Subject: Small tracked mower for steep gardens

Hello,

We make garden machines for steep plots and sell them through specialist dealers. Their customers have banks where nobody should walk behind a mower. We need a small battery mower on tracks, driven by radio from a safe place. We expect to build 500 a year.

It must pass a 600 mm garden gate, be no longer than 700 mm, and stay under 300 mm high to work below shrubs. Two people lift it into a car, so 40 kg is the limit.

The cut is 300 mm wide. The operator sets its height from the transmitter, at least from 15 to 90 mm. Long growth takes about 800 W at the blade. Humps must not drive the blade into the turf. The machine has to climb banks of 30 degrees, up to 20 m long, and mow across them. On level ground it should do at least 5 km/h. If the power fails on a bank, it must stay where it is.

We want half an hour of ordinary mowing from a charge. It is a 24 V machine and must charge overnight, within ten hours, from the 29.4 V, 3 A charger that our dealers stock.

A bystander must be able to stop every drive with one push on the machine, and a lost radio signal must stop it too. Guarding should follow ISO 5395. Expect wet grass, mud, dust and showers, but no hosing.

Dealers do the repairs. Blade, tracks and wheels must come off with ordinary hand tools, without opening the electrical compartments.

Please send us a layout with your reasons, and tell us plainly where it falls short.

Regards,
Product manager

The designer's answer:

## What a 30 degree bank asks

I budget 29 kg at first. The pieces add up to about 33 kg, an estimate to be weighed, so I use 33 kg for the loads. I take rolling drag on turf as 0.2 of the load on the ground. The sprocket's pitch radius is 60.8 mm.

| Case | Needed | Available |
|---|---|---|
| Climb, each track | 33 × 9.81 × (0.5 + 0.2 × 0.87) × 0.0608 / 2 = 6.6 N m | 5.9 rated, 13 peak |
| Turn on the spot on the level, friction 1 | 324 N × 429 / (4 × 440) = 79 N, with 32 N of rolling drag 6.8 N m | the same |
| Hold on the bank, each track | 162 N × 0.0608 / 2 = 4.9 N m | 12 N m of brake |
| Blade | 800 W at 3,800 rpm = 2.0 N m | 2.0 rated, 2.4 peak |
| Lift a deck of about 5 kg | 49 N × 110 / 61 = 88 N | 500 N |

The climb fits 29 kg (5.8 N m) but exceeds the rating by about 12 % at 33 kg. This stays open: a 14:1 gearbox, not drawn yet, would give 6.9 N m at 5.1 km/h, subject to a heating test. Turning while climbing takes (68 + 28 + 81) × 0.0608 = 10.8 N m, within the peak.

## Where the cutter goes

| Choice | Alternative | Why it loses |
|---|---|---|
| Cutter between the tracks | Cutter ahead of them | A 321 mm guard leaves 379 mm of the 700 mm for tracks, against 595 mm here |
| Deck on parallel links | Deck on one hinge | Even a 300 mm arm tilts 8.6 degrees for 45 mm of lift, which is 45 mm across the blade |
| Blade on the motor's shaft | Belt from a motor beside it | That motor must ride on the deck too, and adds pulleys and a tensioner; the upright motor already fits below 300 mm |
| Steel shoes on chain | Moulded belt | It needs its own mould for 1,000 belts a year if it is to have side tabs like these |

The body has a 158 mm front bay for drives and controllers, an open 338 mm cutter space, and a 96 mm rear bay. The battery in the rear bay partly balances the gearmotors. Tracks 440 mm apart resist tipping: even with the centre of mass at the lid, 212 mm up, the angle would be atan(220/212) = 46 degrees.

## Tracks that bite sideways

Each track is a 10B-1 chain of 78 pitches with 39 shoes. A shoe has a cross cleat for climbing and a tab at each end for side slopes. The tabs sink 10.5 mm before the plate carries.

A 180 W motor gives 0.55 N m at 3,150 rpm. Through 12:1 at 90 % that makes 5.9 N m at 262 rpm, and 24 teeth of 15.875 mm turn this into 6.0 km/h.

Peak torque pulls 13 / 0.0608 = 214 N in the chain, or 428 N over two runs. I design the idler for 600 N to cover preload and soil.

- **Idler axle.** The wheel's middle is 44 mm from the wall. At the root of the 16 mm shank, bored 8.4 mm for the clamping bolt, 600 N × 37 mm over 372 mm³ gives 60 MPa. At the root of the 12 mm journal, 600 N × 12 mm over 128 mm³ gives 56 MPa. Bolt preload of about 17 kN adds 117 MPa in the shank, and a notch may triple the journal's stress. That makes 177 and 168 MPa, against a yield of about 305 MPa for C45. Two 6001 bearings share the load.
- **Drive.** A 6002 bearing in the turned housing sits 34.5 mm from the sprocket's plane. With the gearbox's own support about 18 mm further in, it carries 600 × 52.5 / 18 = 1.75 kN, inside its static rating of 2.85 kN. The gearbox's support takes 1.15 kN, which its maker must confirm.
- **Road wheels.** Three a side stand 107 mm apart. Their flanges reach 11 mm over the plates, so a chain that sags 6 mm stays between them.

## Lifting the deck without pressing it down

Two arms and two lower links, each 110 mm long, swing 24 degrees either way. This moves the blade from 10 to 100 mm above the turf and keeps it level. A self-locking actuator with a 50 mm stroke pushes a 61 mm crank. It only pushes: when the guard meets a hump, the deck rides up and lifts the rod off its nut.

The actuator lies 77 mm off the centre line, so the rising blade motor passes its tube with 77 − 16.5 − 54 = 6.5 mm to spare. At the top, the motor is 18 mm below the hood.

## Blade and guard

At 3,800 rpm the tip runs at 60 m/s. The blade's middle is stepped up 9 mm, which keeps the bolt's head above the cut. The guard is a closed bowl that cuts clippings again. Its wire rim hangs 5 mm below the blade all round.

## Power, air and leads

Seven lithium cells in series suit the charger. The battery feeds a 125 A fuse, a contactor, then separate fuses for blade and tracks. The stop button drops the contactor and cuts the supply to the lift. The track brakes are sprung on, so lost power applies them.

A 60 mm fan blows filtered air over the controllers and past the track motors. Removing 160 W at 18 K takes 160 / (1.2 × 1,005 × 18) = 7.4 l/s, or 27 m³/h, against the fan's free flow of 38. Filter and slots reduce that, so the flow must be measured; below 27, a stronger fan is needed.

Leads enter the front bay through glands. The blade lead bows over the rocker to follow the lift.

## Processes for 500 machines

Only shoes (39,000 a year) earn a progressive die, and only wheels (4,000) earn moulds.

| Pieces | Material | Process and what it asks |
|---|---|---|
| Side walls | S355, 3 mm | Laser; slots locate the bulkheads for welding |
| Pans, bulkheads, lid, rear cover | S235, 1.2 mm | Laser, brake; clinch nuts where screws enter |
| Hood | S355, 1 mm | Turret punch, brake; one size of hole for the mesh |
| Shoes | S355, 1.5 mm | Stamped |
| Sprockets | Wear steel 450 HB, 8 mm | Laser, teeth relieved by milling |
| Idlers, road wheels | PA6-GF30 | Moulded with 1 degree draft, seats bored |
| Axles, hubs, pivot sleeves | C45 | Turned; idler axles bored through |
| Tension brackets | S235, 4 mm | Laser, brake; two nuts welded on before plating |
| Drive housings | 6061-T6 | Turned |
| Arms, cranks, links, lugs | S235, 4 mm; tray lugs 2 mm | Laser; bush seats reamed |
| Carrier, bridge | S235, 2 mm | Laser, brake |
| Guard | S235, 1.2 mm; 3.5 mm wire | Laser, rolling, wire bending, welding |
| Blade | 42CrMo4, 3 mm | Laser, brake, harden, grind |
| Tray | 5052-H32, 2 mm | Laser, brake |
| Battery strap | DX51D, 1.2 mm | Laser, brake |

Motors, actuator, chains, bearings, battery, controllers and lid fittings are bought.

## Building it and taking it apart

1. Weld and coat the body, then fit wheels and gearmotors from outside.
2. Build the deck with its links and lower it in. Fit the bridge and actuator.
3. Lower the wired tray in front of the motor leads and plug these in from above.
4. Hang each track with its sprocket in the loop, screw the sprocket to its hub, and tension the track.
5. Fit battery, covers, blade and hood.

The blade comes off with one bolt from below. A track comes off with its sprocket, after the idler is slackened. A clamping screw on the inside of the wall would make the dealer open the rear bay for this. So one M8 bolt clamps the idler from outside, through its hollow axle, into a nut welded to the tension bracket. A second welded nut takes the tension bolt, whose head is at the rear of the machine. A 13 mm socket spanner slackens and tightens both with the bays shut.

With its bolt out, the idler comes off with its axle. The tension bolt then draws the bracket up to its lug, which keeps the nut behind the slot for refitting. Once the track is off, each road wheel comes off with one M6 screw. The hood must come off before the lid or the rear cover, because it hides two screws of each.

## Check against the brief

| Target | Verdict |
|---|---|
| 600 mm gate, 700 long, 300 high | Met: 510 × 630 × 260 mm |
| 40 kg | Met on the 33 kg estimate; to be weighed |
| 300 mm cut, 15 to 90 mm high | Width met. Height is 10 to 100 mm with the tabs sunk, but misses on hard ground with 20.5 mm at the lowest: the deck must sit 6 mm lower. Transmitter and firmware are still to come |
| 800 W at the blade | Met at its rating |
| Humps | Deck floats upward; to be tested |
| 30 degrees, 20 m | Torque is there at peak, not at rating, which needs the 14:1 gearbox; heating and grip to be tested |
| Mowing across | Tips at 46 degrees or more; side grip to be tested |
| 5 km/h | Met: 6.0 km/h |
| Stays put without power | Brakes suffice; grip to be tested |
| Half an hour | To be tested: 20 Ah allows 40 A on average, and all drives at rating take up to 69 A, or 17 minutes; if the average exceeds 40 A, the battery must grow |
| Overnight charge | Met: 20 Ah / 3 A = 6.7 h, which leaves 3.3 h for the final taper |
| Stop button | Cuts every drive; blade stopping time to be tested |
| Lost signal | Hardware provided; firmware still to be written and tested |
| ISO 5395 | To be tested |
| Showers, mud | Front bay is sheltered, not sealed; to be tested |
| Hand tools, bays closed | Met: blade, tracks and wheels come off from outside |

These weak spots are unsolved:

- The blade stops 105 mm short of each side, so edges beside walls stay uncut; I must ask the buyer whether a trimmer may finish them.
- The guard's rim passes the rear bulkhead with 3.6 mm, where grass can pack; the cutter space must grow into the 70 mm of length left.
- All drives at peak take 98 A from a 100 A battery; the controllers' limits must come down, or the battery's go up.
- The side walls clear the turf by only 27.5 mm; the buyer has yet to say how high the humps are.

design.py (build123d, millimetres) builds the pieces and their assembly, and ends with product, the parts list, where each made piece names the folder of its shop programs. Its other words: bodies: what moves as one, the first standing still; joins: how the copies of a body hold; joints: a tree, each at 0 in the pose drawn; stops: copies that meet at the end of a range; loops: pins that close a linkage; couples: gears, screws, belts and cables; rolls: how it runs on the floor; cables: drawn only; order: each copy with the way it comes from, and how far; show: about six seconds of the product at work; along: threaded on before the wire is fixed; yearly: how many are made in a year; spec: the ratings, loads, sizes and flows of such a product; drives: what moves each axis; tools: tool points with their payload; unit: two parts of one bought reducer or screw. Part 1 of 3:

FILE: design.py
"""Tracked remote slope mower, 24 V, 300 mm cut. The lid end (-y) is the front, so +x is its left side."""
import math

from build123d import *


# Fasteners, by thread size
THREAD_PITCH = {3: 0.5, 4: 0.7, 5: 0.8, 6: 1, 8: 1.25}
TAP_DRILL = {6: 5, 8: 6.8}
CLEAR = {3: 3.4, 4: 4.5, 5: 5.5, 6: 6.6, 8: 9}  # clearance holes
CLOSE = {6: 6.2, 8: 8.4}  # clearance holes that also locate
CLINCH = {4: (5.4, 7.9, 2), 5: (6.4, 8.7, 2), 6: (8.7, 11, 4)}  # self-clinching nuts: hole, body, height
STUD_D, STANDOFF_D = 4, 4.2  # shanks of self-clinching studs and standoffs
GLANDS = {12: (15, 21, 18, 5), 16: (19, 23, 22, 5), 20: (25, 27, 26, 6)}  # cable glands, M x 1.5: spanner size and height, of the gland and of its lock nut
SHIM = 0.5  # DIN 988 rings, picked to suit the welded and coated body

# Body
HALF, WALL = 176, 3  # middle to the outside of a side wall; its thickness
INNER = HALF - WALL
SKIN, SKIN_R = 1.2, 2  # sheet of pans, bulkheads, covers and guard; inside bend radius
FRONT, REAR, TOP = -315, 277, 212
KEEL, FLOOR = 38, 45  # lower edge of the side walls; underside of both bays and their bulkheads
NOSE_Z, NOSE_Y = 98, -227  # ends of the side wall's slope
CHIN_Z, CHIN_Y = 133, -230  # ends of the front pan's slope
TAIL_Z, TAIL_Y = 64, 259  # ends of the rear pan's slope
BAY_FRONT, BAY_REAR = -157, 181  # bulkheads' faces towards the cutter
DECK_HIGH, DECK_LOW = 182, 170  # the rear cover falls to the tail
LIP, LIP_SCREW, COVER_SCREW_X = 17, 11, 157  # lips of lid and rear cover, and their screws
LIP_GAP, LIP_SLOT = 1, 5  # the inner lips stand off their bulkheads, in slots of the side walls
LIP_WASHER = (4.5, 12, 1.5)  # foam in that gap: bore, outside, free thickness
LEDGE, GASKET, GASKET_T = 10, 1.9, 3  # ledges under the lid; its foam, squeezed and free
GASKET_HALF, GASKET_SIDE = HALF - 0.5, 4  # the foam's sides lie on the edges of the side walls
TAB, TAB_PLAY, BULKHEAD_TABS = 14, 0.2, (62, 128)  # tabs that locate the bulkheads for welding
THIN_LEAD_D, PAIR_LEAD_D, MAIN_LEAD_D, TRACK_LEAD_D, BLADE_LEAD_D = 5, 5.5, 8, 9, 12
GLAND_LEADS = {12: THIN_LEAD_D, 16: MAIN_LEAD_D, 20: BLADE_LEAD_D}
RADIO_X, PLUS_X, MINUS_X, BLADE_LEAD_X, LIFT_LEAD_X, GLAND_Z = 155, 126, 95, 60, -155, 181  # where the leads pass the front bulkhead
GLAND_X = {12: (RADIO_X, LIFT_LEAD_X), 16: (PLUS_X, MINUS_X), 20: (BLADE_LEAD_X,)}
LEAD_X, GROMMET_Z, GROMMET_HOLE, GROMMET_BORE = 116, 149, 25, 19  # where they pass the rear bulkhead
DRAIN_X, DRAIN_D = 150, 6  # in the floors of both bays
AERIAL_Y, AERIAL_L, AERIAL_D, AERIAL_SHANK = 232, 50, 6.35, 9  # on the rear cover; SMA bulkhead thread, 1/4-36

# Cooling of the front bay: a fan blows filtered air from under the hood over the controllers, and down past the track motors
FAN_X, FAN_Z = -85, 161
FAN_SIDE, FAN_T, FAN_FLANGE, FAN_BORE, FAN_HUB = 60, 25, 4, 57, 31
FAN_SCREWS, FAN_HOLE, FAN_SCREW = 50, 4.3, (5, 10)
FILTER_SIDE, FILTER_FLANGE, FILTER_T = 64, 3, 8
VENT_X, VENT_Z, VENT, VENT_PITCH, VENT_ROWS = 125, 88, (50, 4), 8, 7  # outlet slots in the bulkhead, below the tray

# Fittings on the lid
SEAL, SEAL_T = 0.8, 1  # flat rubber under each fitting, gland and aerial, squeezed and free
SEALS = {"Stop seal": (22, 26), "Gauge seal": (28, 36), "Aerial seal": (6.4, 10), **{f"Gland seal M{d}": (d, size[0]) for d, size in GLANDS.items()}}
FITTING_Z, PANEL = TOP + SEAL, SKIN + SEAL  # the fittings' seat, and what their nuts clamp
SOCKET_AT, SOCKET_SCREWS, SOCKET_CUT = (148, -274), 40, (27.5, 20)  # flange and cut-out of IEC 60320 C14
FLAP_PIN = (15.5, 6)  # hinge of the socket's cover, y and z
STOP_AT, STOP_HOLE = (152, -232), 22.3  # IEC 60947-5-1
GAUGE_AT, GAUGE_HOLE = (152, -186), 28.3

# Hood
HOOD_T, HOOD_R = 1, 1.5  # sheet; inside bend radius
HOOD_TOP, HOOD_FRONT, HOOD_REAR = 260, -160, 178
HOOD_HEM, HOOD_REAR_HEM = 191, 183  # lower edges of its sides and rear
HOOD_HALF, HOOD_END_HALF = HALF + HOOD_T, INNER - 0.5
HOOD_SCREWS, HOOD_EAR = ((-130, 200), (166, 186)), 9  # y and z; the rear screw sits in an ear
MESH_D, MESH_PITCH = 8, 11
MESH_ROW = MESH_PITCH * math.sin(math.radians(60))
MESH_MARGIN = 2  # holes keep this far from the bends

# Tracks: ISO 606 10B-1 chain with straight side plates, and a shoe on each outer link
PITCH, TEETH, RUN = 15.875, 24, 27  # RUN: pitches between the axles
LINKS = 2 * RUN + TEETH
PITCH_R = PITCH / 2 / math.sin(math.pi / TEETH)
ROLLER, CHAIN_PIN, CHAIN_PIN_L = 10.16, 5.08, 19.6
CHAIN_GAP, CHAIN_INNER = 9.65, 13.28  # between and over the inner plates
PLATE_H, PLATE_T, PLATE_OUT = 14.73, 1.6, 8.29  # side plates; middle to the outside of an outer one
LUG_H, LUG_W, LUG_REACH = 10.3, 14, 24  # ISO 606 K1 attachments, which carry the shoes
RIVET_X, RIVET_HOLE, RIVET_D, RIVET_HEAD = 15.9, 5.3, 5, (8.8, 3)  # their holes, and the rivets in them
PILOT_X, PILOT_D = 26, 4.25  # the holes beside a shoe's tabs
SHOE_W, SHOE_L, SHOE_T, SHOE_R = 70, 26, 1.5, 2.25
SHOE_H, SHOE_TIP, SHOE_TAB_ROOT, SHOE_TAB_R = 12, 11, 4, 2  # the tab at each end
CLEAT_W, CLEAT_H, CLEAT_Y = 46, 8.5, 17
TRACK_X, DRIVE_Y = 220, -200
IDLER_Y = DRIVE_Y + RUN * PITCH
AXLE_Z = PITCH_R + LUG_H + SHOE_H
TURF = SHOE_H - SHOE_T  # the tabs sink in, and the machine stands on its shoes' plates

# Track drives
RATIO, GEAR_D, GEAR_L, GEAR_PCD = 12, 58, 50, 49
MOTOR_D, MOTOR_L, STACK_L = 57, 92, 55
BRAKE_D, BRAKE_L = 56, 29
OUTLET_R, OUTLET_W, OUTLET_L, OUTLET_X = 33.5, 11, 20, 40  # the motor's lead leaves along its rear side: from the axis, the outlet's size, its mouth from the middle
SHAFT_D, SHAFT_THREAD = 12, (4, 10)  # DIN 332 D centre hole: thread and depth
SPROCKET_KEY, SPROCKET_KEYWAY = (4, 20, 3.5), (4, 7.8)  # DIN 6885: width, length and seat from the axis; width and floor in the hub
DRIVE_HOLE, DRIVE_NOTCH = 60, (40, 13)  # in the side wall, for the gearmotor and its lead to pass: reach and width of the notch
HOUSING_D, HOUSING_T, HOUSING_PCD = 89, 5, 77  # flange
HOUSING_BOSS, HOUSING_L, HOUSING_BORE = 39, 25, 32
DRIVE_BEARING = (15, 20.4, 32, 9)  # 6002: bore, inner ring, outside, width
DRIVE_BEARING_X, SEAL_X, HUB_X = 181, 191, 199  # their inner faces; the seal is pressed in flush
HUB_L, HUB_D, HUB_PILOT = 25, 26, 20
HUB_FLANGE, HUB_FLANGE_T, HUB_PCD = 54, 6, 41
SPROCKET_T, SPROCKET_OD = 8, 127
TOOTH_TIP, TOOTH_CHAMFER = 5.6, 30  # ISO 606 side relief, which leads the chain's plates over the teeth: width of a tip, angle to the sprocket's faces
SPOKES, SPOKE_W, WINDOW_IN, WINDOW_OUT = 4, 10, 27, 48  # the windows shed mud

# Idlers and road wheels
IDLER_RIM, IDLER_RIBS = 53, 12  # the idler has the sprocket's teeth: inside of its rim, its ribs
TOOTH_CORE, TOOTH_CORE_R = 3, 56.3  # each tooth is cored from both sides
ROAD_R, ROAD_RIBS = 30, 6
ROAD_Y = [DRIVE_Y + RUN * PITCH * k / 4 for k in (1, 2, 3)]
ROAD_Z = AXLE_Z - PITCH_R + ROLLER / 2 + 0.05 + ROAD_R
WHEEL_W, WHEEL_RIB, WHEEL_STEP = 24, 8, 2.3  # width of a hub; the road wheel's rib between the chain's plates
FLANGE_R, FLANGE_W, FLANGE_GAP = 39, 27, (20.8, 23.2)  # its flanges reach 11 over the plates, which sag 6: the gap at root and tip
WHEEL_RIM, WHEEL_WEB, RIB_T = 2.2, 3, 2.2  # walls
ROOT_R, DRAFT = 0.8, 1  # the roots of webs, ribs and flanges are rounded with a third of their wall
WHEEL_HUB, WHEEL_SEAT, WHEEL_LAND = 34, 27.91, 25.5  # outside of the hub; press seats; the shoulder between them
WHEEL_BEARING = (12, 17.1, 28, 8)  # 6001-2RS: bore, inner ring, outside, width
SPACER_D, SPACER_BORE = 16, 12.2
SPACER_L = WHEEL_W - 2 * WHEEL_BEARING[3]
AXLE_PILOT, AXLE_FLATS, AXLE_PILOT_L, AXLE_PLAY = 15, 12, 2.7, 0.3  # in the side wall; the flats keep the axle from turning with its screws
AXLE_COLLAR, AXLE_COLLAR_T, AXLE_CONE, AXLE_SHANK = 30, 3, 4, 16  # the collar spreads the wheel's moment over the wall and spans the idler's slot
JOURNAL, JOURNAL_L = 11.98, 23.5  # short of the bearings, so that the end screw clamps their inner rings
AXLE_REACH = TRACK_X - WHEEL_W / 2 - HALF
AXLE_THREADS = ((8, 19), (6, 15))  # thread and depth at the wall's end and the wheel's end
TENSION_TRAVEL = 15
TUG_L, TUG_W, TUG_LEG = 35, 28, 33  # tension bracket; drawn up to its lug, it keeps its nut behind the slot while the idler is off
IDLER_BOLT = 70  # through wheel, axle, wall and bracket, into the bracket's nut
TUG_SCREW, TUG_LUG = 21, 34  # its bolt, from the wall; height of the lug that the bolt bears on

# Cutter lift: a parallelogram, drawn level, in the middle of its travel
PIVOT_Y, PIVOT_Z, ANCHOR_Y = -93, 176, 117  # the two screw heads under the hood
CUT, CUT_TRAVEL = TURF + 55, 90  # the cut is 10 to 100 above the turf
LINK_L, LINK_DROP = 110, 52  # length; lower link below the arm
LINK_T, LINK_R, LINK_WAIST = 4, 11, 14
PIVOT_D, BUSH_SEAT, BUSH_L, BUSH_FLANGE = 10, 12, 7, 18
SLEEVE_FOOT, SLEEVE_FOOT_L, SLEEVE_L = 20, 7, 16  # a pivot is a sleeve, bolted down on a wide foot; the bush has 1 mm of end play each way
SLEEVE_FOOT_T, SLEEVE_SHOULDER, SLEEVE_JOURNAL = 3, 14, PIVOT_D - 0.04
LINK_X = INNER - (SLEEVE_FOOT_L + SLEEVE_L) / 2 + BUSH_L / 2 - 1 - LINK_T  # inner faces of arms and links
SWING = math.degrees(math.asin(CUT_TRAVEL / 2 / LINK_L))
CUTTER_Y, LOWER_Z = PIVOT_Y + LINK_L, PIVOT_Z - LINK_DROP
SPAN = INNER - SHIM  # half the length of the cross rod and the bridge
ROD_D, ROD_THREAD = 13.95, 19  # bright bar 14 h9
TUBE_D, TUBE_WALL, TUBE_HALF = 20, 2.5, INNER - 1.6
TUBE_SEAT, TUBE_SEAT_L = 16, 13  # reamed for the bushes
CRANK_L, CRANK_EYE, CRANK_LEAN, FORK_GAP, PIN_HOLE, PIN_GRIP = 61, 8, 15, 21.5, 6.3, 30
PUSH_X, PUSH_SHUT, STROKE, PUSH_OFFSET = -77, 155, 50, 38  # push rod: place, midway between the blade motor and the deck's pivot screw; eye to eye, stroke, motor beside it
PUSH_WAY = Vector(0, -math.cos(math.radians(CRANK_LEAN)), math.sin(math.radians(CRANK_LEAN)))
CRANK_PIN = Vector(PUSH_X, PIVOT_Y + CRANK_L * PUSH_WAY.Z, PIVOT_Z - CRANK_L * PUSH_WAY.Y)
ANCHOR_PIN = CRANK_PIN - PUSH_WAY * (PUSH_SHUT + STROKE / 2)
PLATE = 2  # sheet of bridge, carrier and tray
BRIDGE_Y, BRIDGE_Z, BRIDGE_W, BRIDGE_RIB = 125, 203, 50, 18
BRIDGE_LEG, BRIDGE_LEG_W, BRIDGE_RIB_HALF = 73, 41, 167
BRIDGE_SCREW = (134, 140)  # keeps the bridge from turning, behind the track
BRIDGE_HOLE, BRIDGE_HOLES = 28, (-135, -40, 0, 40, 80)  # they drain the channel
CLIP_Y, CLIP_D, CLIP_W, CLIP_FOOT, CLIP_T = 113, 16, 12, 16, 1.4  # clip of the leads from the battery bay

# Cutter
BLADE_R, BLADE_T, BLADE_HALF = 150, 3, 17
BLADE_EDGE, EDGE_FROM, BEVEL, LAND = 23, 85, 30, 0.4  # the cutting edge: ahead of the middle, its inner end, its angle and land
WING_FROM, WING_TO, WING_Y, NOTCH_Y = 100, 146, 8, 2.5  # the wing lifts the grass
WING_L, WING_ANGLE, BLADE_BEND_R = 20, 30, 8
BLADE_RISE, RISE_FROM, RISE_TO = 9, 36, 57  # the middle is stepped up, which keeps the bolt's head above the cut
BLADE_SHAFT, BLADE_THREAD = 22, (8, 23)  # DIN 332 D centre hole: thread and depth
BLADE_KEY, BLADE_KEYWAY = (6, 14, 7.5), (6, 13.8)  # DIN 6885
BLADE_HUB_L, BLADE_HUB_D, BLADE_FLANGE, BLADE_FLANGE_T = 20, 34, 58, 5
DOWEL_X, DOWEL_D = 23, 5
GUARD_R, GUARD_Z, GUARD_SCREW_X = 158, CUT + 35, 135  # a closed mulching bowl: the clippings are cut again and fall out below
RIM_D, RIM_DROP = 3.5, 5  # a wire hoop stiffens its edge and skids over humps, below the blade all round as ISO 5395 asks
RIM_R, GUARD_H = GUARD_R + SKIN / 2, GUARD_Z - CUT + RIM_DROP - RIM_D
CARRIER_Z = GUARD_Z + SKIN
CARRIER_HALF, CARRIER_WINDOW = 58, (62, 80)
CARRIER_RIB, CARRIER_RIB_HALF = 14, 136
CHEEK_X, CHEEK_HALF = INNER - SLEEVE_FOOT_L - SLEEVE_L, 26
BLADE_MOTOR_Z, BLADE_MOTOR_D, BLADE_MOTOR_H = CARRIER_Z + PLATE, 104, 92
BLADE_PCD, BLADE_PILOT = 72, 40  # the motor's face
BLADE_SOCKET = (65, 0, 78)  # the mouth of its keyed socket, which looks forward

# Electrics in the front bay
TRAY_Z, TRAY_FRONT, TRAY_REAR, TRAY_HALF = 120, -298, -174, INNER - 3  # the track motors' leads rise behind the tray
TRAY_RIB, TRAY_RIB_HALF = 12, 160
TRAY_SCREWS, TRAY_LUG = [(s * 164, y) for s in (1, -1) for y in (-280, -200)], (17, 24)  # it is screwed down on four lugs of the side walls
SHELF = TRAY_Z + PLATE
BLADE_ESC, BLADE_ESC_AT = (100, 56, 34), (-28, -265)
TRACK_ESC, TRACK_ESC_AT = (86, 50, 26), (0, -209)
FUSES, FUSES_AT, FUSES_SCREW = (110, 56, 30), (99, -265), (48, 21)
CONTACTOR, CONTACTOR_AT, CONTACTOR_SCREW = (46, 44, 40), (115, -200), (30, 0)
TRAY_UNITS = ((BLADE_ESC_AT, (BLADE_ESC[0] / 2 + 7, 0)), (TRACK_ESC_AT, (TRACK_ESC[0] / 2 + 7, 0)), (FUSES_AT, FUSES_SCREW), (CONTACTOR_AT, CONTACTOR_SCREW))
TRAY_NUTS = [(x + s * dx, y + s * dy) for (x, y), (dx, dy) in TRAY_UNITS for s in (-1, 1)]
BOARD_L, BOARD_W, BOARD_T = 100, 64, 1.6  # it lies along the machine
BOARD_AT, BOARD_HOLES, STANDOFF = (-124, -240), (92, 56), 10
BOARD_Z = TRAY_Z + STANDOFF
BOARD_POSTS = [(BOARD_AT[0] + i * BOARD_HOLES[1] / 2, BOARD_AT[1] + j * BOARD_HOLES[0] / 2) for i in (-1, 1) for j in (-1, 1)]

# Battery and receiver in the rear bay
BATTERY, BATTERY_Y = (222, 70, 76), 222
PAD, PAD_T = 2.1, 3  # foam pads, squeezed and free
BATTERY_Z = FLOOR + SKIN + PAD
STRAP_W, STRAP_STUD, STRAP_FOOT = 40, 124, 134
STRAP_H = BATTERY[2] + 2 * PAD
STRAP_Z = FLOOR + STRAP_H + 2 * SKIN
FUSE, FUSE_STUD = (50, 24, 14), 32
RECEIVER, RECEIVER_X, RECEIVER_Z = (46, 26, 14), 70, 149

# Plugs and terminals on top of each unit, from its middle. Each has a shroud of its own: its mouth's x and y, the way it looks, and its lead
UPWARD, TO_LEFT, TO_RIGHT, TO_FRONT, TO_REAR = Vector(0, 0, 1), Vector(1, 0, 0), Vector(-1, 0, 0), Vector(0, -1, 0), Vector(0, 1, 0)
SHROUD, SOCKET_H = 3, 8  # room round a lead; height of an upright socket
BLADE_ESC_PLUGS = {"motor": (36, 19, TO_REAR, BLADE_LEAD_D), "plus": (38, -8, TO_LEFT, PAIR_LEAD_D), "minus": (38, -21, TO_LEFT, PAIR_LEAD_D), "signal": (16, 16, UPWARD, 3)}
TRACK_ESC_PLUGS = {"left": (8, 12, TO_REAR, TRACK_LEAD_D), "right": (-8, 12, TO_REAR, TRACK_LEAD_D), "plus": (33, 2, TO_LEFT, PAIR_LEAD_D), "minus": (33, -11, TO_LEFT, PAIR_LEAD_D),
                   "signal": (-8, -13, UPWARD, 3)}
FUSES_POSTS = {"plus": (5, 15, TO_REAR, MAIN_LEAD_D), "minus": (-15, 18, TO_REAR, MAIN_LEAD_D), "tracks plus": (-32, 18, TO_REAR, PAIR_LEAD_D), "tracks minus": (-45, 18, TO_REAR, PAIR_LEAD_D),
               "blade plus": (-38, -8, TO_RIGHT, PAIR_LEAD_D), "blade minus": (-38, -21, TO_RIGHT, PAIR_LEAD_D),
               "live": (34, 18, TO_REAR, 3), "stop": (21, 10, UPWARD, 4), "charge": (10, -19, UPWARD, THIN_LEAD_D)}
CONTACTOR_POSTS = {"in": (11, -3, TO_REAR, MAIN_LEAD_D), "out": (-11, -18, TO_FRONT, MAIN_LEAD_D), "coil": (-6, 10, UPWARD, 3)}
FUSE_POSTS = {"in": (-24, 0, TO_RIGHT, MAIN_LEAD_D), "out": (24, 0, TO_LEFT, MAIN_LEAD_D)}
BATTERY_POSTS = {"plus": (-86, 27.5, TO_LEFT, MAIN_LEAD_D), "minus": (62, 27.5, TO_LEFT, MAIN_LEAD_D)}
BOARD_PLUGS = {"supply": (33, 23), "coil": (20, 25), "fan": (9, 25), "lift": (-10, 23), "charger": (-32, 23), "pack": (-37, -3),
               "receiver": (34, -25), "tracks": (-6, -25), "blade": (-22, -25)}

SIDES = (1, -1)
WHEEL_AT = [(s, IDLER_Y, AXLE_Z) for s in SIDES] + [(s, y, ROAD_Z) for s in SIDES for y in ROAD_Y]
UP = (Align.CENTER, Align.CENTER, Align.MIN)
DOWN = (Align.CENTER, Align.CENTER, Align.MAX)


def rounded(*corners):
    """An outline through corners (x, y) or (x, y, radius)."""
    with BuildSketch() as outline:
        Polygon(*[c[:2] for c in corners], align=None)
        for x, y, r in (c for c in corners if len(c) == 3):
            fillet(outline.vertices().sort_by_distance((x, y))[0], r)
    face = outline.face()
    return face if face.normal_at().Z > 0 else -face


def folded(points, t, r):
    """Section of a bent strip: one face runs through the points, the metal lies to its left, r is the inside radius."""
    face = [Vector(*p) for p in points]
    ways = [(b - a).normalized() for a, b in zip(face, face[1:])]
    lefts = [Vector(-w.Y, w.X) for w in ways]
    back = [p + (m + n) * (t / (1 + m.dot(n))) for p, m, n in zip(face, [lefts[0], *lefts], [*lefts, lefts[-1]])]
    radii = [((r + t,), (r,)) if a.cross(b).Z > 0 else ((r,), (r + t,)) for a, b in zip(ways, ways[1:])]
    radii = [((), ()), *radii, ((), ())]
    return rounded(*[(p.X, p.Y, *k[0]) for p, k in zip(face, radii)], *[(p.X, p.Y, *k[1]) for p, k in zip(back, radii)][::-1])


def lever(length, r0, r1):
    """Two eyes along x, joined by their tangents."""
    s = (r0 - r1) / length
    c = math.sqrt(1 - s * s)
    with BuildSketch() as outline:
        with BuildLine():
            ThreePointArc((r0 * s, r0 * c), (-r0, 0), (r0 * s, -r0 * c))
            Line((r0 * s, -r0 * c), (length + r1 * s, -r1 * c))
            ThreePointArc((length + r1 * s, -r1 * c), (length + r1, 0), (length + r1 * s, r1 * c))
            Line((length + r1 * s, r1 * c), (r0 * s, r0 * c))
        make_face()
    return outline.face()


def half_section(*corners):
    """Corners (radius, z) of a round piece, to be revolved about z."""
    return Plane.XZ * rounded(*corners)


def circle_of(diameter, count=4, start=45):
    return [(diameter / 2 * math.cos(math.radians(start + 360 * k / count)), diameter / 2 * math.sin(math.radians(start + 360 * k / count))) for k in range(count)]


def across(x, y, z, way=1):
    """A place whose z points along +x or -x, with its own x along the machine."""
    return Plane((x, y, z), x_dir=(0, 1, 0), z_dir=(way, 0, 0)).location


def along(x, y, z, way=1):
    """A place whose z points along +y or -y."""
    return Plane((x, y, z), x_dir=(1, 0, 0), z_dir=(0, way, 0)).location


def under(x, y, z):
    """A place whose z points down."""
    return Location((x, y, z), (180, 0, 0))


# ---------------------------------------------------------------- body
WALL_TOP = TOP - SKIN - GASKET  # the body is welded upside down on a table, so that walls and ledges are level
DECK_FALL = (DECK_HIGH - DECK_LOW) / (REAR - BAY_REAR + LIP_GAP + SKIN)
DECK_SKIN = SKIN * math.hypot(1, DECK_FALL)
DECK_UNDER_HIGH, DECK_UNDER_LOW = DECK_HIGH - DECK_SKIN - (LIP_GAP + SKIN) * DECK_FALL, DECK_LOW - DECK_SKIN + SKIN * DECK_FALL
LID_SCREW_Z, DECK_SCREW_HIGH, DECK_SCREW_LOW = TOP - LIP_SCREW, DECK_HIGH - LIP_SCREW, DECK_LOW - LIP_SCREW
HOUSING_SCREWS = [(DRIVE_Y + y, AXLE_Z + z) for y, z in circle_of(HOUSING_PCD)]
TUG_X = INNER - TUG_SCREW


def axle_hole(travel=0):
    """Takes an axle's pilot by its flats; an idler's is drawn out to a slot."""
    with BuildSketch() as hole:
        if travel:
            SlotCenterToCenter(travel, AXLE_PILOT + AXLE_PLAY)
        else:
            Circle((AXLE_PILOT + AXLE_PLAY) / 2)
        Rectangle(travel + 2 * AXLE_PILOT, AXLE_FLATS + AXLE_PLAY, mode=Mode.INTERSECT)
    return hole.face()


def make_side_wall():
    lid_slot, deck_slot = TOP - LIP - 0.5, DECK_HIGH - LIP - 0.5
    with BuildPart() as wall:
        with BuildSketch():
            add(rounded((FRONT, NOSE_Z, 2), (NOSE_Y, KEEL, 10), (REAR - 26, KEEL, 10), (REAR, TAIL_Z - 4, 10),
                        (REAR, DECK_LOW - LIP - 0.5), (REAR - SKIN, DECK_LOW - LIP - 0.5), (REAR - SKIN, DECK_UNDER_LOW, SKIN_R),
                        (BAY_REAR, DECK_UNDER_HIGH, SKIN_R), (BAY_REAR, deck_slot), (BAY_REAR - LIP_SLOT, deck_slot), (BAY_REAR - LIP_SLOT, WALL_TOP, 2),
                        (BAY_FRONT + LIP_SLOT, WALL_TOP, 1), (BAY_FRONT + LIP_SLOT, lid_slot), (BAY_FRONT, lid_slot), (BAY_FRONT, WALL_TOP, SKIN_R),
                        (FRONT + SKIN, WALL_TOP, SKIN_R), (FRONT + SKIN, lid_slot), (FRONT, lid_slot)))
            with Locations((DRIVE_Y, AXLE_Z)):
                Circle(DRIVE_HOLE / 2, mode=Mode.SUBTRACT)
                RectangleRounded(*DRIVE_NOTCH, 1.5, align=(Align.MIN, Align.CENTER), mode=Mode.SUBTRACT)
            with Locations(*HOUSING_SCREWS):
                Circle(CLINCH[6][0] / 2, mode=Mode.SUBTRACT)
            with Locations(*[(y, ROAD_Z) for y in ROAD_Y]):
                add(axle_hole(), mode=Mode.SUBTRACT)
            with Locations((IDLER_Y, AXLE_Z)):
                add(axle_hole(TENSION_TRAVEL), mode=Mode.SUBTRACT)
            with Locations((PIVOT_Y, PIVOT_Z), (ANCHOR_Y, PIVOT_Z)):
                Circle(CLOSE[8] / 2, mode=Mode.SUBTRACT)
            with Locations((PIVOT_Y, LOWER_Z)):
                Circle(CLOSE[6] / 2, mode=Mode.SUBTRACT)
            with Locations(BRIDGE_SCREW):
                Circle(CLEAR[5] / 2, mode=Mode.SUBTRACT)
            with Locations(*HOOD_SCREWS):
                Circle(CLINCH[4][0] / 2, mode=Mode.SUBTRACT)
            with Locations(*[(y, z) for y in (BAY_FRONT - SKIN + WALL / 2, BAY_REAR + SKIN - WALL / 2) for z in BULKHEAD_TABS]):
                Rectangle(WALL, TAB + TAB_PLAY, mode=Mode.SUBTRACT)  # slots for the bulkheads' tabs, filled by the weld
        extrude(amount=WALL)
    return wall.part


def make_front_pan():
    face = FRONT + SKIN
    with BuildPart() as pan:
        extrude(Plane.YZ * folded([(face + LEDGE, WALL_TOP), (face, WALL_TOP), (face, CHIN_Z), (CHIN_Y, FLOOR), (BAY_FRONT - SKIN, FLOOR)], SKIN, SKIN_R), INNER, both=True)
        with Locations(*[along(s * COVER_SCREW_X, face, LID_SCREW_Z) for s in SIDES]):
            Cylinder(CLINCH[4][0] / 2, 4 * SKIN, mode=Mode.SUBTRACT)
        with Locations(*[(s * DRAIN_X, DRIVE_Y, FLOOR) for s in SIDES]):
            Cylinder(DRAIN_D / 2, 4 * SKIN, mode=Mode.SUBTRACT)
    return pan.part


def make_rear_pan():
    face = REAR - SKIN
    with BuildPart() as pan:
        extrude(Plane.YZ * folded([(BAY_REAR + SKIN, FLOOR), (TAIL_Y, FLOOR), (face, TAIL_Z), (face, DECK_UNDER_LOW - SKIN_R)], SKIN, SKIN_R), INNER, both=True)
        with Locations(*[along(s * COVER_SCREW_X, face, DECK_SCREW_LOW) for s in SIDES]):
            Cylinder(CLINCH[4][0] / 2, 4 * SKIN, mode=Mode.SUBTRACT)
        with Locations(*[along(s * TUG_X, face, AXLE_Z) for s in SIDES]):
            Cylinder(CLEAR[8] / 2, 4 * SKIN, mode=Mode.SUBTRACT)
        with Locations(*[(s * STRAP_STUD, BATTERY_Y, FLOOR) for s in SIDES]):
            Cylinder(STUD_D / 2, 4 * SKIN, mode=Mode.SUBTRACT)
        with Locations(*[(s * DRAIN_X, BATTERY_Y, FLOOR) for s in SIDES]):
            Cylinder(DRAIN_D / 2, 4 * SKIN, mode=Mode.SUBTRACT)
    return pan.part


def bulkhead(top, screw_z, ways):
    """The flat of a bulkhead, in x and z; ways are the holes (x, z, diameter) of what passes through it."""
    with BuildSketch() as flat:
        with Locations((0, (FLOOR + top) / 2)):
            Rectangle(2 * INNER, top - FLOOR)
        with Locations(*[(0, z) for z in BULKHEAD_TABS]):
            Rectangle(2 * HALF, TAB)
        with Locations(*[(s * COVER_SCREW_X, screw_z) for s in SIDES]):
            Circle(CLINCH[4][0] / 2, mode=Mode.SUBTRACT)
        for x, z, d in ways:
            with Locations((x, z)):
                Circle(d / 2, mode=Mode.SUBTRACT)
    return flat.face()


FAN_CORNERS = [(i * FAN_SCREWS / 2, j * FAN_SCREWS / 2) for i in (-1, 1) for j in (-1, 1)]


def make_front_bulkhead():
    knee = WALL_TOP - SKIN - SKIN_R - 0.5
    ways = [(x, GLAND_Z, d + 0.3) for d, places in GLAND_X.items() for x in places]
    ways += [(FAN_X, FAN_Z, FAN_BORE), *[(FAN_X + x, FAN_Z + z, CLEAR[5]) for x, z in FAN_CORNERS]]
    with BuildPart() as plate:
        extrude(Plane.XZ * bulkhead(knee, LID_SCREW_Z, ways), SKIN)
        extrude(Plane.YZ * folded([(0, knee), (0, WALL_TOP), (-LEDGE, WALL_TOP)], SKIN, SKIN_R), INNER, both=True)
        with BuildSketch(Plane.XZ):
            with Locations((0, VENT_Z)):
                with GridLocations(2 * VENT_X, VENT_PITCH, 2, VENT_ROWS):
                    SlotOverall(*VENT)
        extrude(amount=SKIN, mode=Mode.SUBTRACT)
    return plate.part


def make_rear_bulkhead():
    with BuildPart() as plate:
        extrude(Plane.XZ * bulkhead(DECK_UNDER_HIGH - SKIN_R - 0.5, DECK_SCREW_HIGH, [(LEAD_X, GROMMET_Z, GROMMET_HOLE)]), -SKIN)
    return plate.part


def make_lid():
    rear = BAY_FRONT + LIP_GAP + SKIN
    with BuildPart() as lid:
        extrude(Plane.YZ * folded([(rear, TOP - LIP), (rear, TOP), (FRONT, TOP), (FRONT, TOP - LIP)], SKIN, SKIN_R), HALF, both=True)
        with Locations(*[along(s * COVER_SCREW_X, y, LID_SCREW_Z) for s in SIDES for y in (FRONT, rear)]):
            Cylinder(CLEAR[4] / 2, 4 * SKIN, mode=Mode.SUBTRACT)
        with BuildSketch(Plane.XY.offset(TOP)):
            with Locations(SOCKET_AT):
                RectangleRounded(*SOCKET_CUT, 2)
                with GridLocations(SOCKET_SCREWS, 0, 2, 1):
                    Circle(CLEAR[3] / 2)
            with Locations(STOP_AT):
                Circle(STOP_HOLE / 2)
            with Locations(GAUGE_AT):
                Circle(GAUGE_HOLE / 2)
        extrude(amount=-SKIN, mode=Mode.SUBTRACT)
    return lid.part


DECK = Plane((0, REAR, DECK_LOW), x_dir=(1, 0, 0), z_dir=(0, DECK_FALL, 1))  # the rear cover's top
AERIAL_SEAT = Plane((0, AERIAL_Y, DECK_LOW + (REAR - AERIAL_Y) * DECK_FALL), x_dir=DECK.x_dir, z_dir=DECK.z_dir)


def make_rear_cover():
    front = BAY_REAR - LIP_GAP - SKIN
    with BuildPart() as cover:
        extrude(Plane.YZ * folded([(REAR, DECK_LOW - LIP), (REAR, DECK_LOW), (front, DECK_HIGH), (front, DECK_HIGH - LIP)], SKIN, SKIN_R), HALF, both=True)
        with Locations(*[along(s * COVER_SCREW_X, y, z) for s in SIDES for y, z in ((front, DECK_SCREW_HIGH), (REAR, DECK_SCREW_LOW))]):
            Cylinder(CLEAR[4] / 2, 4 * SKIN, mode=Mode.SUBTRACT)
        with Locations(AERIAL_SEAT):
            Cylinder((AERIAL_D + 0.3) / 2, 4 * SKIN, mode=Mode.SUBTRACT)
    return cover.part


HOOD_KNEE = HOOD_T + HOOD_R
HOOD_MID, HOOD_LONG = (HOOD_FRONT + HOOD_REAR) / 2, (HOOD_REAR - HOOD_FRONT) / 2


def mesh_holes():
    """Hole centres of the hood's top (x, y), sides (y, z), front and rear (x, z); the rows run along the machine."""
    edge = MESH_D / 2 + MESH_MARGIN
    columns = range(-int((HOOD_HALF - HOOD_KNEE - edge + 0.01) / MESH_ROW), int((HOOD_HALF - HOOD_KNEE - edge + 0.01) / MESH_ROW) + 1)
    stations = [HOOD_MID + j * MESH_PITCH / 2 for j in range(-int((HOOD_LONG - HOOD_KNEE - edge) / (MESH_PITCH / 2)), int((HOOD_LONG - HOOD_KNEE - edge) / (MESH_PITCH / 2)) + 1)]
    first = HOOD_TOP - HOOD_KNEE - edge
    top = [(i * MESH_ROW, y) for i in columns for j, y in enumerate(stations) if (i + j) % 2 == 0]
    side = [(y, first - i * MESH_ROW) for i in range(int((first - HOOD_HEM - MESH_D / 2) / MESH_ROW) + 1) for j, y in enumerate(stations) if (i + j) % 2 == 0]
    side = [p for p in side if all(math.dist(p, screw) > MESH_D for screw in HOOD_SCREWS)]
    ends = [[(i * MESH_ROW, first - j * MESH_PITCH / 2) for i in columns for j in range(int((first - hem - edge) / (MESH_PITCH / 2)) + 1) if (i + j) % 2] for hem in (TOP, HOOD_REAR_HEM)]
    return top, side, *ends


def perforated(outline, holes, screws=()):
    circles = [Wire([Edge.make_circle(d / 2, Plane((u, v, 0)))]) for d, places in ((MESH_D, holes), (CLEAR[4], screws)) for u, v in places]
    return Face(outline.outer_wire(), circles)


def make_hood():
    top, side, front, rear = mesh_holes()
    x, y0, y1, z = HOOD_HALF - HOOD_KNEE, HOOD_FRONT + HOOD_KNEE, HOOD_REAR - HOOD_KNEE, HOOD_TOP - HOOD_KNEE
    ear_y, ear_z = HOOD_SCREWS[1]
    flank = rounded((y0 + 1, z), (y0 + 1, HOOD_HEM), (ear_y - HOOD_EAR, HOOD_HEM), (ear_y - HOOD_EAR, ear_z - 7), (y1 - 1, ear_z - 7), (y1 - 1, z))
    with BuildPart() as hood:
        panels = [Solid.extrude(Plane.XY.offset(HOOD_TOP) * perforated(rounded((-x, y0), (x, y0), (x, y1), (-x, y1)), top), (0, 0, -HOOD_T))]
        for s in SIDES:
            panels.append(Solid.extrude(Plane.YZ.offset(s * HALF) * perforated(flank, side, HOOD_SCREWS), (s * HOOD_T, 0, 0)))
            panels.append(Solid.revolve(Plane.XY.offset(z) * rounded((s * HALF, y0 + 1), (s * HOOD_HALF, y0 + 1), (s * HOOD_HALF, y1 - 1), (s * HALF, y1 - 1)), 90, Axis((s * x, 0, z), (0, -s, 0))))
        for s, y, hem, holes in ((-1, HOOD_FRONT, TOP, front), (1, HOOD_REAR, HOOD_REAR_HEM, rear)):
            w = HOOD_END_HALF
            panels.append(Solid.extrude(Plane.XZ.offset(-y) * perforated(rounded((-w, hem), (w, hem), (w, z), (-w, z)), holes), (0, -s * HOOD_T, 0)))
            panels.append(Solid.revolve(Plane.XY.offset(z) * rounded((-w, y), (w, y), (w, y - s * HOOD_T), (-w, y - s * HOOD_T)), 90, Axis((0, y - s * HOOD_KNEE, z), (s, 0, 0))))
        add(panels)
    return hood.part


def make_lid_gasket():  # one closed frame, on both ledges and both side walls
    opening = BAY_FRONT - FRONT - SKIN
    with BuildPart() as gasket:
        with BuildSketch():
            RectangleRounded(2 * GASKET_HALF, opening - 2 * (SKIN + SKIN_R), 1)
            RectangleRounded(2 * (GASKET_HALF - GASKET_SIDE), opening - 2 * LEDGE, 3, mode=Mode.SUBTRACT)
        extrude(amount=GASKET_T)
    return gasket.part


# ---------------------------------------------------------------- tracks
def chain_places():
    """The middle of each link, from the top of the sprocket along the upper run; y points out of the loop."""
    pins = []
    for centre, sign in ((Vector(0, 0), 1), (Vector(RUN * PITCH, 0), -1)):
        pins += [centre + Vector(k * PITCH, PITCH_R) * sign for k in range(RUN)]
        pins += [centre + (Vector(RUN * PITCH, 0) + Vector(0, PITCH_R).rotate(Axis.Z, -k * 360 / TEETH)) * sign for k in range(TEETH // 2)]
    return [Location((p + q) / 2, (0, 0, math.degrees(math.atan2(q.Y - p.Y, q.X - p.X)))) for p, q in zip(pins, pins[1:] + pins[:1])]


def make_chain():
    with BuildSketch() as plate:
        SlotCenterToCenter(PITCH, PLATE_H)
    with BuildPart() as inner:
        extrude(plate.sketch, CHAIN_INNER / 2, both=True)
        Box(3 * PITCH, 2 * PLATE_H, CHAIN_GAP, mode=Mode.SUBTRACT)
        with GridLocations(PITCH, 0, 2, 1):
            Cylinder(ROLLER / 2, CHAIN_GAP)
            Cylinder(CHAIN_PIN / 2 + 0.04, CHAIN_PIN_L, mode=Mode.SUBTRACT)
    with BuildPart() as outer:
        extrude(Plane.XY.offset(PLATE_OUT) * plate.face(), -PLATE_T)
        extrude(Plane.YZ * folded([(0, PLATE_OUT - PLATE_T), (LUG_H, PLATE_OUT - PLATE_T), (LUG_H, LUG_REACH)], PLATE_T, 1), LUG_W / 2, both=True)
        with Locations(along(0, LUG_H, RIVET_X)):
            Cylinder(RIVET_HOLE / 2, 4 * PLATE_T, mode=Mode.SUBTRACT)
        mirror(about=Plane.XY)
        with GridLocations(PITCH, 0, 2, 1):
            Cylinder(CHAIN_PIN / 2, CHAIN_PIN_L)
    return Part(Compound([(inner if k % 2 else outer).solid().moved(place) for k, place in enumerate(chain_places())]).wrapped)


def make_shoe():
    """A plate with a cleat across it, and a tab at each end that bites on a side slope."""
    w, knee = SHOE_W / 2, SHOE_TAB_ROOT
    tab = rounded((-SHOE_L / 2, knee), (SHOE_L / 2, knee), (SHOE_TIP / 2, SHOE_H, SHOE_TAB_R), (-SHOE_TIP / 2, SHOE_H, SHOE_TAB_R))
    with BuildPart() as shoe:
        extrude(Plane.XZ * folded([(-w, knee), (-w, 0), (w, 0), (w, knee)], SHOE_T, SHOE_R), SHOE_L / 2, both=True)
        for s in SIDES:
            extrude(Plane.YZ.offset(s * w) * tab, -s * SHOE_T)
        extrude(Plane.YZ * folded([(0, 0), (CLEAT_Y, 0), (CLEAT_Y, CLEAT_H)], SHOE_T, SHOE_R), CLEAT_W / 2, both=True)
        for x, d in ((RIVET_X, RIVET_HOLE), (PILOT_X, PILOT_D)):
            with GridLocations(2 * x, 0, 2, 1):
                Cylinder(d / 2, 4 * SHOE_T, mode=Mode.SUBTRACT)
    return shoe.part


def tooth_gap():
    """The ISO 606 gap for 10B chain, on the x axis."""
    seat, flank, half = 0.52 * ROLLER, 0.12 * ROLLER * (TEETH + 2), math.radians(62)
    end = Vector(PITCH_R - seat * math.cos(half), seat * math.sin(half))
    centre = Vector(PITCH_R - (seat + flank) * math.cos(half), (seat + flank) * math.sin(half))
    turn = math.atan2(centre.Y, centre.X) - math.acos((centre.length ** 2 + SPROCKET_OD ** 2 / 4 - flank ** 2) / (centre.length * SPROCKET_OD))
    tip = Vector(math.cos(turn), math.sin(turn)) * (SPROCKET_OD / 2)
    with BuildSketch() as gap:
        with BuildLine():
            ThreePointArc(end, (PITCH_R - seat, 0), (end.X, -end.Y))
            RadiusArc(end, tip, -flank)
            RadiusArc((end.X, -end.Y), (tip.X, -tip.Y), flank)
            Polyline(tip, (SPROCKET_OD, tip.Y), (SPROCKET_OD, -tip.Y), (tip.X, -tip.Y))
        make_face()
    return gap.face()


def sprocket_plate():
    """The sprocket's outline, with its teeth, windows and holes."""
    with BuildSketch() as windows:
        Circle(WINDOW_OUT)
        Circle(WINDOW_IN, mode=Mode.SUBTRACT)
        with PolarLocations(WINDOW_OUT / 2 + 1, SPOKES, 45):
            Rectangle(WINDOW_OUT, SPOKE_W, mode=Mode.SUBTRACT)
        fillet(windows.vertices(), 4)
    with BuildSketch() as plate:
        Circle(SPROCKET_OD / 2)
        with PolarLocations(0, TEETH):
            add(tooth_gap(), mode=Mode.SUBTRACT)
        add(windows.sketch, mode=Mode.SUBTRACT)
        Circle(HUB_PILOT / 2 + 0.15, mode=Mode.SUBTRACT)
        with Locations(*circle_of(HUB_PCD)):
            Circle(CLEAR[6] / 2, mode=Mode.SUBTRACT)
    return plate.face()


TOOTH_RELIEF, TOOTH_SLOPE = (SPROCKET_T - TOOTH_TIP) / 2, math.tan(math.radians(TOOTH_CHAMFER))


def make_sprocket():
    tip = SPROCKET_OD / 2
    with BuildPart() as sprocket:
        extrude(sprocket_plate(), SPROCKET_T)
        for face, inward in ((0, 1), (SPROCKET_T, -1)):
            revolve(half_section((tip - TOOTH_RELIEF / TOOTH_SLOPE, face), (tip, face), (tip, face + inward * TOOTH_RELIEF)), Axis.Z, mode=Mode.SUBTRACT)
    return sprocket.part


HUB_FACE = TRACK_X - SPROCKET_T / 2 - HUB_X  # the face that the sprocket is bolted to


def make_sprocket_hub():
    r, p, b, f = HUB_D / 2, HUB_PILOT / 2, SHAFT_D / 2, HUB_FLANGE / 2
    with BuildPart() as hub:
        revolve(half_section((b, 0.5), (b + 0.5, 0), (r - 0.5, 0), (r, 0.5), (r, HUB_FACE - HUB_FLANGE_T), (f - 0.5, HUB_FACE - HUB_FLANGE_T), (f, HUB_FACE - HUB_FLANGE_T + 0.5),
                             (f, HUB_FACE - 0.5), (f - 0.5, HUB_FACE), (p, HUB_FACE), (p, HUB_L - 0.5), (p - 0.5, HUB_L), (b + 0.5, HUB_L), (b, HUB_L - 0.5)), Axis.Z)
        Box(SPROCKET_KEYWAY[1], SPROCKET_KEYWAY[0], HUB_L, align=(Align.MIN, Align.CENTER, Align.MIN), mode=Mode.SUBTRACT)
        with Locations(*circle_of(HUB_PCD)):
            Cylinder(3, HUB_L, align=UP, mode=Mode.SUBTRACT)
    return hub.part


def make_hub_washer():  # spans the hub's bore without dishing
    return ring(CLEAR[SHAFT_THREAD[0]], HUB_PILOT, WALL)


def make_drive_housing():  # carries the gearmotor, an outboard bearing and the lip seal
    b, s, f, n, face = HOUSING_BORE / 2, DRIVE_HOLE / 2 - 0.15, HOUSING_D / 2, HOUSING_BOSS / 2, WALL + HOUSING_T
    with BuildPart() as housing:
        revolve(half_section((b, 0.5), (b + 0.5, 0), (s - 0.5, 0), (s, 0.5), (s, WALL), (f - 0.5, WALL), (f, WALL + 0.5), (f, face - 0.5), (f - 0.5, face),
                             (n, face), (n, HOUSING_L - 0.5), (n - 0.5, HOUSING_L), (b + 0.5, HOUSING_L), (b, HOUSING_L - 0.5)), Axis.Z)
        with Locations(*circle_of(HOUSING_PCD)):
            Cylinder(CLEAR[6] / 2, HOUSING_L, align=UP, mode=Mode.SUBTRACT)
        with Locations(*circle_of(GEAR_PCD, start=0)):
            Cylinder(CLEAR[5] / 2, HOUSING_L, align=UP, mode=Mode.SUBTRACT)
    return housing.part


def drafted(depth):
    return depth * math.tan(math.radians(DRAFT))


def wheel_hub(bore):
    """Corners of a moulded wheel's half section, from the web over the hub and the bearing's seat to the middle plane."""
    h, web, seat = WHEEL_W / 2, WHEEL_WEB / 2, SPACER_L / 2
    return [(WHEEL_HUB / 2 + drafted(h - web), web), (WHEEL_HUB / 2, h), (bore / 2 + 0.5, h), (bore / 2, h - 0.5), (bore / 2, seat), (WHEEL_LAND / 2 + 0.1, seat), (WHEEL_LAND / 2, 0)]


def wheel_rib(rim):
    """Half a rib along x, from the hub into the rim."""
    high = WHEEL_W / 2 - 2
    with BuildPart() as rib:
        with BuildSketch(Plane.YZ.offset(WHEEL_HUB / 2 - 1)):
            Polygon((-RIB_T / 2, 0), (RIB_T / 2, 0), (RIB_T / 2 - drafted(high), high), (drafted(high) - RIB_T / 2, high), align=None)
        extrude(amount=rim - WHEEL_HUB / 2 + 2)
    return rib.part


def pocket_corners(wheel):
    """The inside edges of the pockets between a wheel's ribs: all that start on its web."""
    return [edge for edge in wheel.edges() if any(abs(v.Z - WHEEL_WEB / 2) < 0.01 for v in edge.vertices())]


def make_idler(bore=WHEEL_SEAT):  # toothed, so that it holds the chain sideways and pushes the soil out of it
    h, web, tip = SPROCKET_T / 2, WHEEL_WEB / 2, SPROCKET_OD / 2
    with BuildPart() as idler:
        revolve(half_section((tip, 0), (tip, TOOTH_TIP / 2), (PITCH_R, h), (IDLER_RIM + drafted(h), h), (IDLER_RIM, web), *wheel_hub(bore)), Axis.Z)
        with PolarLocations(0, IDLER_RIBS):
            add(wheel_rib(IDLER_RIM))
        revolve(half_section((WHEEL_HUB / 2 + 3, WHEEL_W / 2 - 2), (IDLER_RIM - 2, h), (tip, h), (tip, WHEEL_W / 2), (WHEEL_HUB / 2 + 3, WHEEL_W / 2)), Axis.Z, mode=Mode.SUBTRACT)
        fillet(pocket_corners(idler), ROOT_R)
        with BuildSketch():
            with PolarLocations(0, TEETH, 180 / TEETH):
                add(tooth_gap())
        extrude(amount=h, mode=Mode.SUBTRACT)
        with Locations((0, 0, web)):
            with PolarLocations(TOOTH_CORE_R, TEETH):
                Cylinder(TOOTH_CORE / 2, h, align=UP, mode=Mode.SUBTRACT)
        mirror(about=Plane.XY)
    return idler.part


ROAD_TREAD = ROAD_R - WHEEL_STEP


def make_road_wheel(bore=WHEEL_SEAT):  # its rib rides on the chain's rollers, its tread on the plates, and its flanges pass the pins' ends
    h, web, inside = FLANGE_W / 2, WHEEL_WEB / 2, ROAD_TREAD - WHEEL_RIM - 0.4
    with BuildPart() as wheel:
        revolve(half_section((ROAD_R, 0), (ROAD_R, WHEEL_RIB / 2 - 0.5), (ROAD_R - 0.5, WHEEL_RIB / 2), (ROAD_TREAD, WHEEL_RIB / 2 + 0.3, ROOT_R), (ROAD_TREAD, FLANGE_GAP[0] / 2, ROOT_R),
                             (FLANGE_R, FLANGE_GAP[1] / 2), (FLANGE_R, h), (inside + drafted(h - web), h), (inside, web), *wheel_hub(bore)), Axis.Z)
        with PolarLocations(0, ROAD_RIBS):
            add(wheel_rib(inside))
        fillet(pocket_corners(wheel), ROOT_R)
        mirror(about=Plane.XY)
    return wheel.part


def axle_blank():  # one outline for idlers and road wheels
    p, c, s, j, end = AXLE_PILOT / 2, AXLE_COLLAR / 2, AXLE_SHANK / 2, JOURNAL / 2, AXLE_REACH + JOURNAL_L
    with BuildPart() as axle:
        revolve(half_section((0, -AXLE_PILOT_L), (p - 0.5, -AXLE_PILOT_L), (p, 0.5 - AXLE_PILOT_L), (p, 0), (c - 0.5, 0), (c, 0.5), (c, AXLE_COLLAR_T), (s, AXLE_COLLAR_T + AXLE_CONE),
                             (s, AXLE_REACH), (j, AXLE_REACH), (j, end - 0.5), (j - 0.5, end), (0, end)), Axis.Z)
        with GridLocations(0, AXLE_FLATS + AXLE_PILOT, 1, 2):
            Box(AXLE_PILOT, AXLE_PILOT, AXLE_PILOT_L, align=DOWN, mode=Mode.SUBTRACT)
    return axle.part


def make_stub_axle():
    with BuildPart() as axle:
        add(axle_blank())
        for (d, depth), place in zip(AXLE_THREADS, (Location((0, 0, -AXLE_PILOT_L)), under(0, 0, AXLE_REACH + JOURNAL_L))):
            with Locations(place):
                add(tapped_hole(d, depth), mode=Mode.SUBTRACT)
    return axle.part


def make_idler_axle():  # hollow, so that the idler is clamped from outside
    with BuildPart() as axle:
        add(axle_blank())
        Cylinder(CLOSE[8] / 2, 4 * AXLE_REACH, mode=Mode.SUBTRACT)
    return axle.part


def drill_depth(d, depth):
    """How deep a blind tapped hole is drilled, to the end of its full diameter."""
    return depth + 3 * THREAD_PITCH[d]


def tapped_hole(d, depth):
    r, deep = TAP_DRILL[d] / 2, drill_depth(d, depth)
    with BuildPart() as hole:
        revolve(half_section((0, 0), (d / 2, 0), (d / 2, depth), (r, depth), (r, deep), (0, deep + r / math.tan(math.radians(59)))), Axis.Z)
    return hole.part


def ring(bore, outside, height, edge=0):
    with BuildPart() as part:
        Cylinder(outside / 2, height, align=UP)
        if edge:
            chamfer(part.edges().filter_by(GeomType.CIRCLE), edge)
        Cylinder(bore / 2, height, align=UP, mode=Mode.SUBTRACT)
    return part.part


def make_bearing_spacer():
    return ring(SPACER_BORE, SPACER_D, SPACER_L, 0.3)


def make_tension_bracket():  # draws the idler's axle back along its slot
    with BuildPart() as bracket:
        extrude(Plane.XZ * folded([(-TUG_W / 2, 0), (TUG_L, 0), (TUG_L, TUG_LEG)], LINK_T, LINK_T), TUG_W / 2, both=True)
        Cylinder(CLEAR[8] / 2, 4 * LINK_T, mode=Mode.SUBTRACT)
        with Locations(across(TUG_L, 0, TUG_SCREW)):
            Cylinder(CLEAR[8] / 2, 4 * LINK_T, mode=Mode.SUBTRACT)
    return bracket.part


def make_tension_lug():  # carries the tension bolt's pull into the side wall, behind the thin rear pan
    with BuildPart() as lug:
        with BuildSketch():
            add(rounded((TUG_SCREW, -TUG_LUG / 2), (TUG_SCREW, TUG_LUG / 2), (-12, TUG_LUG / 2, 6), (-12, -TUG_LUG / 2, 6)))
            Circle(CLEAR[8] / 2, mode=Mode.SUBTRACT)
        extrude(amount=LINK_T)
    return lug.part


# ---------------------------------------------------------------- lift
def make_cross_rod():
    with BuildPart() as rod:
        Cylinder(ROD_D / 2, 2 * SPAN)
        with Locations((0, 0, -SPAN), under(0, 0, SPAN)):
            add(tapped_hole(8, ROD_THREAD), mode=Mode.SUBTRACT)
    return rod.part

def make_rocker_tube():
    with BuildPart() as tube:
        Cylinder(TUBE_D / 2, 2 * TUBE_HALF)
        Cylinder(TUBE_D / 2 - TUBE_WALL, 2 * TUBE_HALF, mode=Mode.SUBTRACT)
        with Locations((0, 0, -TUBE_HALF), under(0, 0, TUBE_HALF)):
            Cylinder(TUBE_SEAT / 2, TUBE_SEAT_L, align=UP, mode=Mode.SUBTRACT)
    return tube.part


def make_lift_arm():
    with BuildPart() as arm:
        with BuildSketch():
            add(lever(LINK_L, TUBE_D / 2 + 5, LINK_R))
            Circle(TUBE_D / 2 + 0.1, mode=Mode.SUBTRACT)
            with Locations((LINK_L, 0)):
                Circle(BUSH_SEAT / 2, mode=Mode.SUBTRACT)
        extrude(amount=LINK_T)
    return arm.part


def make_lower_link():
    with BuildPart() as link:
        with BuildSketch() as outline:
            Rectangle(LINK_L, LINK_WAIST, align=(Align.MIN, Align.CENTER))
            with Locations((0, 0), (LINK_L, 0)):
                Circle(LINK_R)
            fillet([v for v in outline.vertices() if abs(v.Y) > 1], LINK_R)
            with Locations((0, 0), (LINK_L, 0)):
                Circle(BUSH_SEAT / 2, mode=Mode.SUBTRACT)
        extrude(amount=LINK_T)
    return link.part


def make_lift_crank():
    with BuildPart() as crank:
        with BuildSketch():
            add(lever(CRANK_L, TUBE_D / 2 + 5, CRANK_EYE))
            Circle(TUBE_D / 2 + 0.1, mode=Mode.SUBTRACT)
            with Locations((CRANK_L, 0)):
                Circle(PIN_HOLE / 2, mode=Mode.SUBTRACT)
        extrude(amount=LINK_T)
    return crank.part


def make_pivot_sleeve():
    b, f, j = CLOSE[6] / 2, SLEEVE_FOOT / 2, SLEEVE_JOURNAL / 2
    with BuildPart() as sleeve:
        revolve(half_section((b, 0), (f - 0.3, 0), (f, 0.3), (f, SLEEVE_FOOT_T), (SLEEVE_SHOULDER / 2, SLEEVE_FOOT_L), (j, SLEEVE_FOOT_L), (j, SLEEVE_L - 0.3), (j - 0.3, SLEEVE_L), (b, SLEEVE_L)), Axis.Z)
    return sleeve.part


def make_bridge():  # a channel that stiffens the open middle of the body and takes the push rod's stall force
    w = BRIDGE_W / 2
    with BuildPart() as bridge:
        extrude(Plane.XZ * folded([(SPAN, -BRIDGE_LEG), (SPAN, 0), (-SPAN, 0), (-SPAN, -BRIDGE_LEG)], PLATE, PLATE), BRIDGE_LEG_W / 2, both=True)
        extrude(Plane.YZ * folded([(-w, BRIDGE_RIB), (-w, -PLATE), (w, -PLATE), (w, BRIDGE_RIB)], PLATE, PLATE), BRIDGE_RIB_HALF, both=True)
        with Locations(across(0, ANCHOR_Y - BRIDGE_Y, PIVOT_Z - BRIDGE_Z)):
            Cylinder(CLOSE[8] / 2, 2 * HALF, mode=Mode.SUBTRACT)
        with Locations(across(0, BRIDGE_SCREW[0] - BRIDGE_Y, BRIDGE_SCREW[1] - BRIDGE_Z)):
            Cylinder(CLINCH[5][0] / 2, 2 * HALF, mode=Mode.SUBTRACT)
        with Locations((LEAD_X + CLIP_FOOT, CLIP_Y - BRIDGE_Y)):
            Cylinder(CLEAR[5] / 2, 4 * PLATE, mode=Mode.SUBTRACT)
        with Locations(*[(x, 0) for x in BRIDGE_HOLES]):
            Cylinder(BRIDGE_HOLE / 2, 4 * PLATE, mode=Mode.SUBTRACT)
    return bridge.part


def make_anchor_lug():
    top, front = BRIDGE_Z - PLATE - ANCHOR_PIN.Z, BRIDGE_Y - BRIDGE_W / 2 - ANCHOR_PIN.Y
    with BuildPart() as lug:
        with BuildSketch():
            add(rounded((-9, top, 6), (-9, -9, 8), (10, -9, 8), (front + 40, top - 6, 2), (front + 40, top)))
            Circle(PIN_HOLE / 2, mode=Mode.SUBTRACT)
        extrude(amount=LINK_T)
    return lug.part


# ---------------------------------------------------------------- cutter
def make_carrier():
    knee, lower, upper = 2 * PLATE + 8, LOWER_Z - CARRIER_Z, PIVOT_Z - CARRIER_Z
    cheek = rounded((-CHEEK_HALF, knee), (CHEEK_HALF, knee), (LINK_R, upper + LINK_R, 8), (-LINK_R, upper + LINK_R, 8))
    x, y = CHEEK_X - 2 * PLATE, CARRIER_HALF - 2 * PLATE
    with BuildPart() as carrier:
        extrude(Plane.XZ * folded([(-CHEEK_X, knee), (-CHEEK_X, 0), (CHEEK_X, 0), (CHEEK_X, knee)], PLATE, PLATE), CHEEK_HALF, both=True)
        extrude(Plane.YZ * folded([(-CARRIER_HALF, CARRIER_RIB), (-CARRIER_HALF, 0), (CARRIER_HALF, 0), (CARRIER_HALF, CARRIER_RIB)], PLATE, PLATE), CARRIER_RIB_HALF, both=True)
        for s in SIDES:
            extrude(Plane.YZ.offset(s * CHEEK_X) * cheek, -s * PLATE)
            extrude(rounded((s * CARRIER_RIB_HALF, -y), (s * x, -CHEEK_HALF), (s * x, CHEEK_HALF), (s * CARRIER_RIB_HALF, y)), PLATE)
        with Locations(across(0, 0, lower), across(0, 0, upper)):
            Cylinder(CLOSE[6] / 2, 2 * HALF, mode=Mode.SUBTRACT)
        with BuildSketch():
            Circle(BLADE_PILOT / 2 + 0.15)
            with Locations(*circle_of(BLADE_PCD)):
                Circle(CLEAR[6] / 2)
            with GridLocations(2 * GUARD_SCREW_X, 0, 2, 1):
                Circle(CLINCH[5][0] / 2)
            with GridLocations(BLADE_MOTOR_D + CARRIER_WINDOW[0] + 16, 0, 2, 1):
                RectangleRounded(*CARRIER_WINDOW, 16)
        extrude(amount=PLATE, mode=Mode.SUBTRACT)
    return carrier.part


def make_guard_top():
    with BuildPart() as top:
        with BuildSketch():
            Circle(GUARD_R + SKIN)
            Circle(BLADE_PILOT / 2 + 0.15, mode=Mode.SUBTRACT)
            with Locations(*circle_of(BLADE_PCD)):
                Circle(CLEAR[6] / 2, mode=Mode.SUBTRACT)
            with GridLocations(2 * GUARD_SCREW_X, 0, 2, 1):
                Circle(CLEAR[5] / 2, mode=Mode.SUBTRACT)
        extrude(amount=SKIN)
    return top.part


def make_guard_skirt():
    with BuildPart() as skirt:
        Cylinder(GUARD_R + SKIN, GUARD_H, align=UP)
        Cylinder(GUARD_R, GUARD_H, align=UP, mode=Mode.SUBTRACT)
    return skirt.part


def make_guard_rim():
    with BuildPart() as rim:
        Torus(RIM_R, RIM_D / 2)
    return rim.part


BLADE_TIP, BEVEL_FROM = math.sqrt(BLADE_R ** 2 - BLADE_EDGE ** 2), EDGE_FROM - 12
BLADE_SEAT_Z = CUT + BLADE_RISE + BLADE_T  # the hub's face
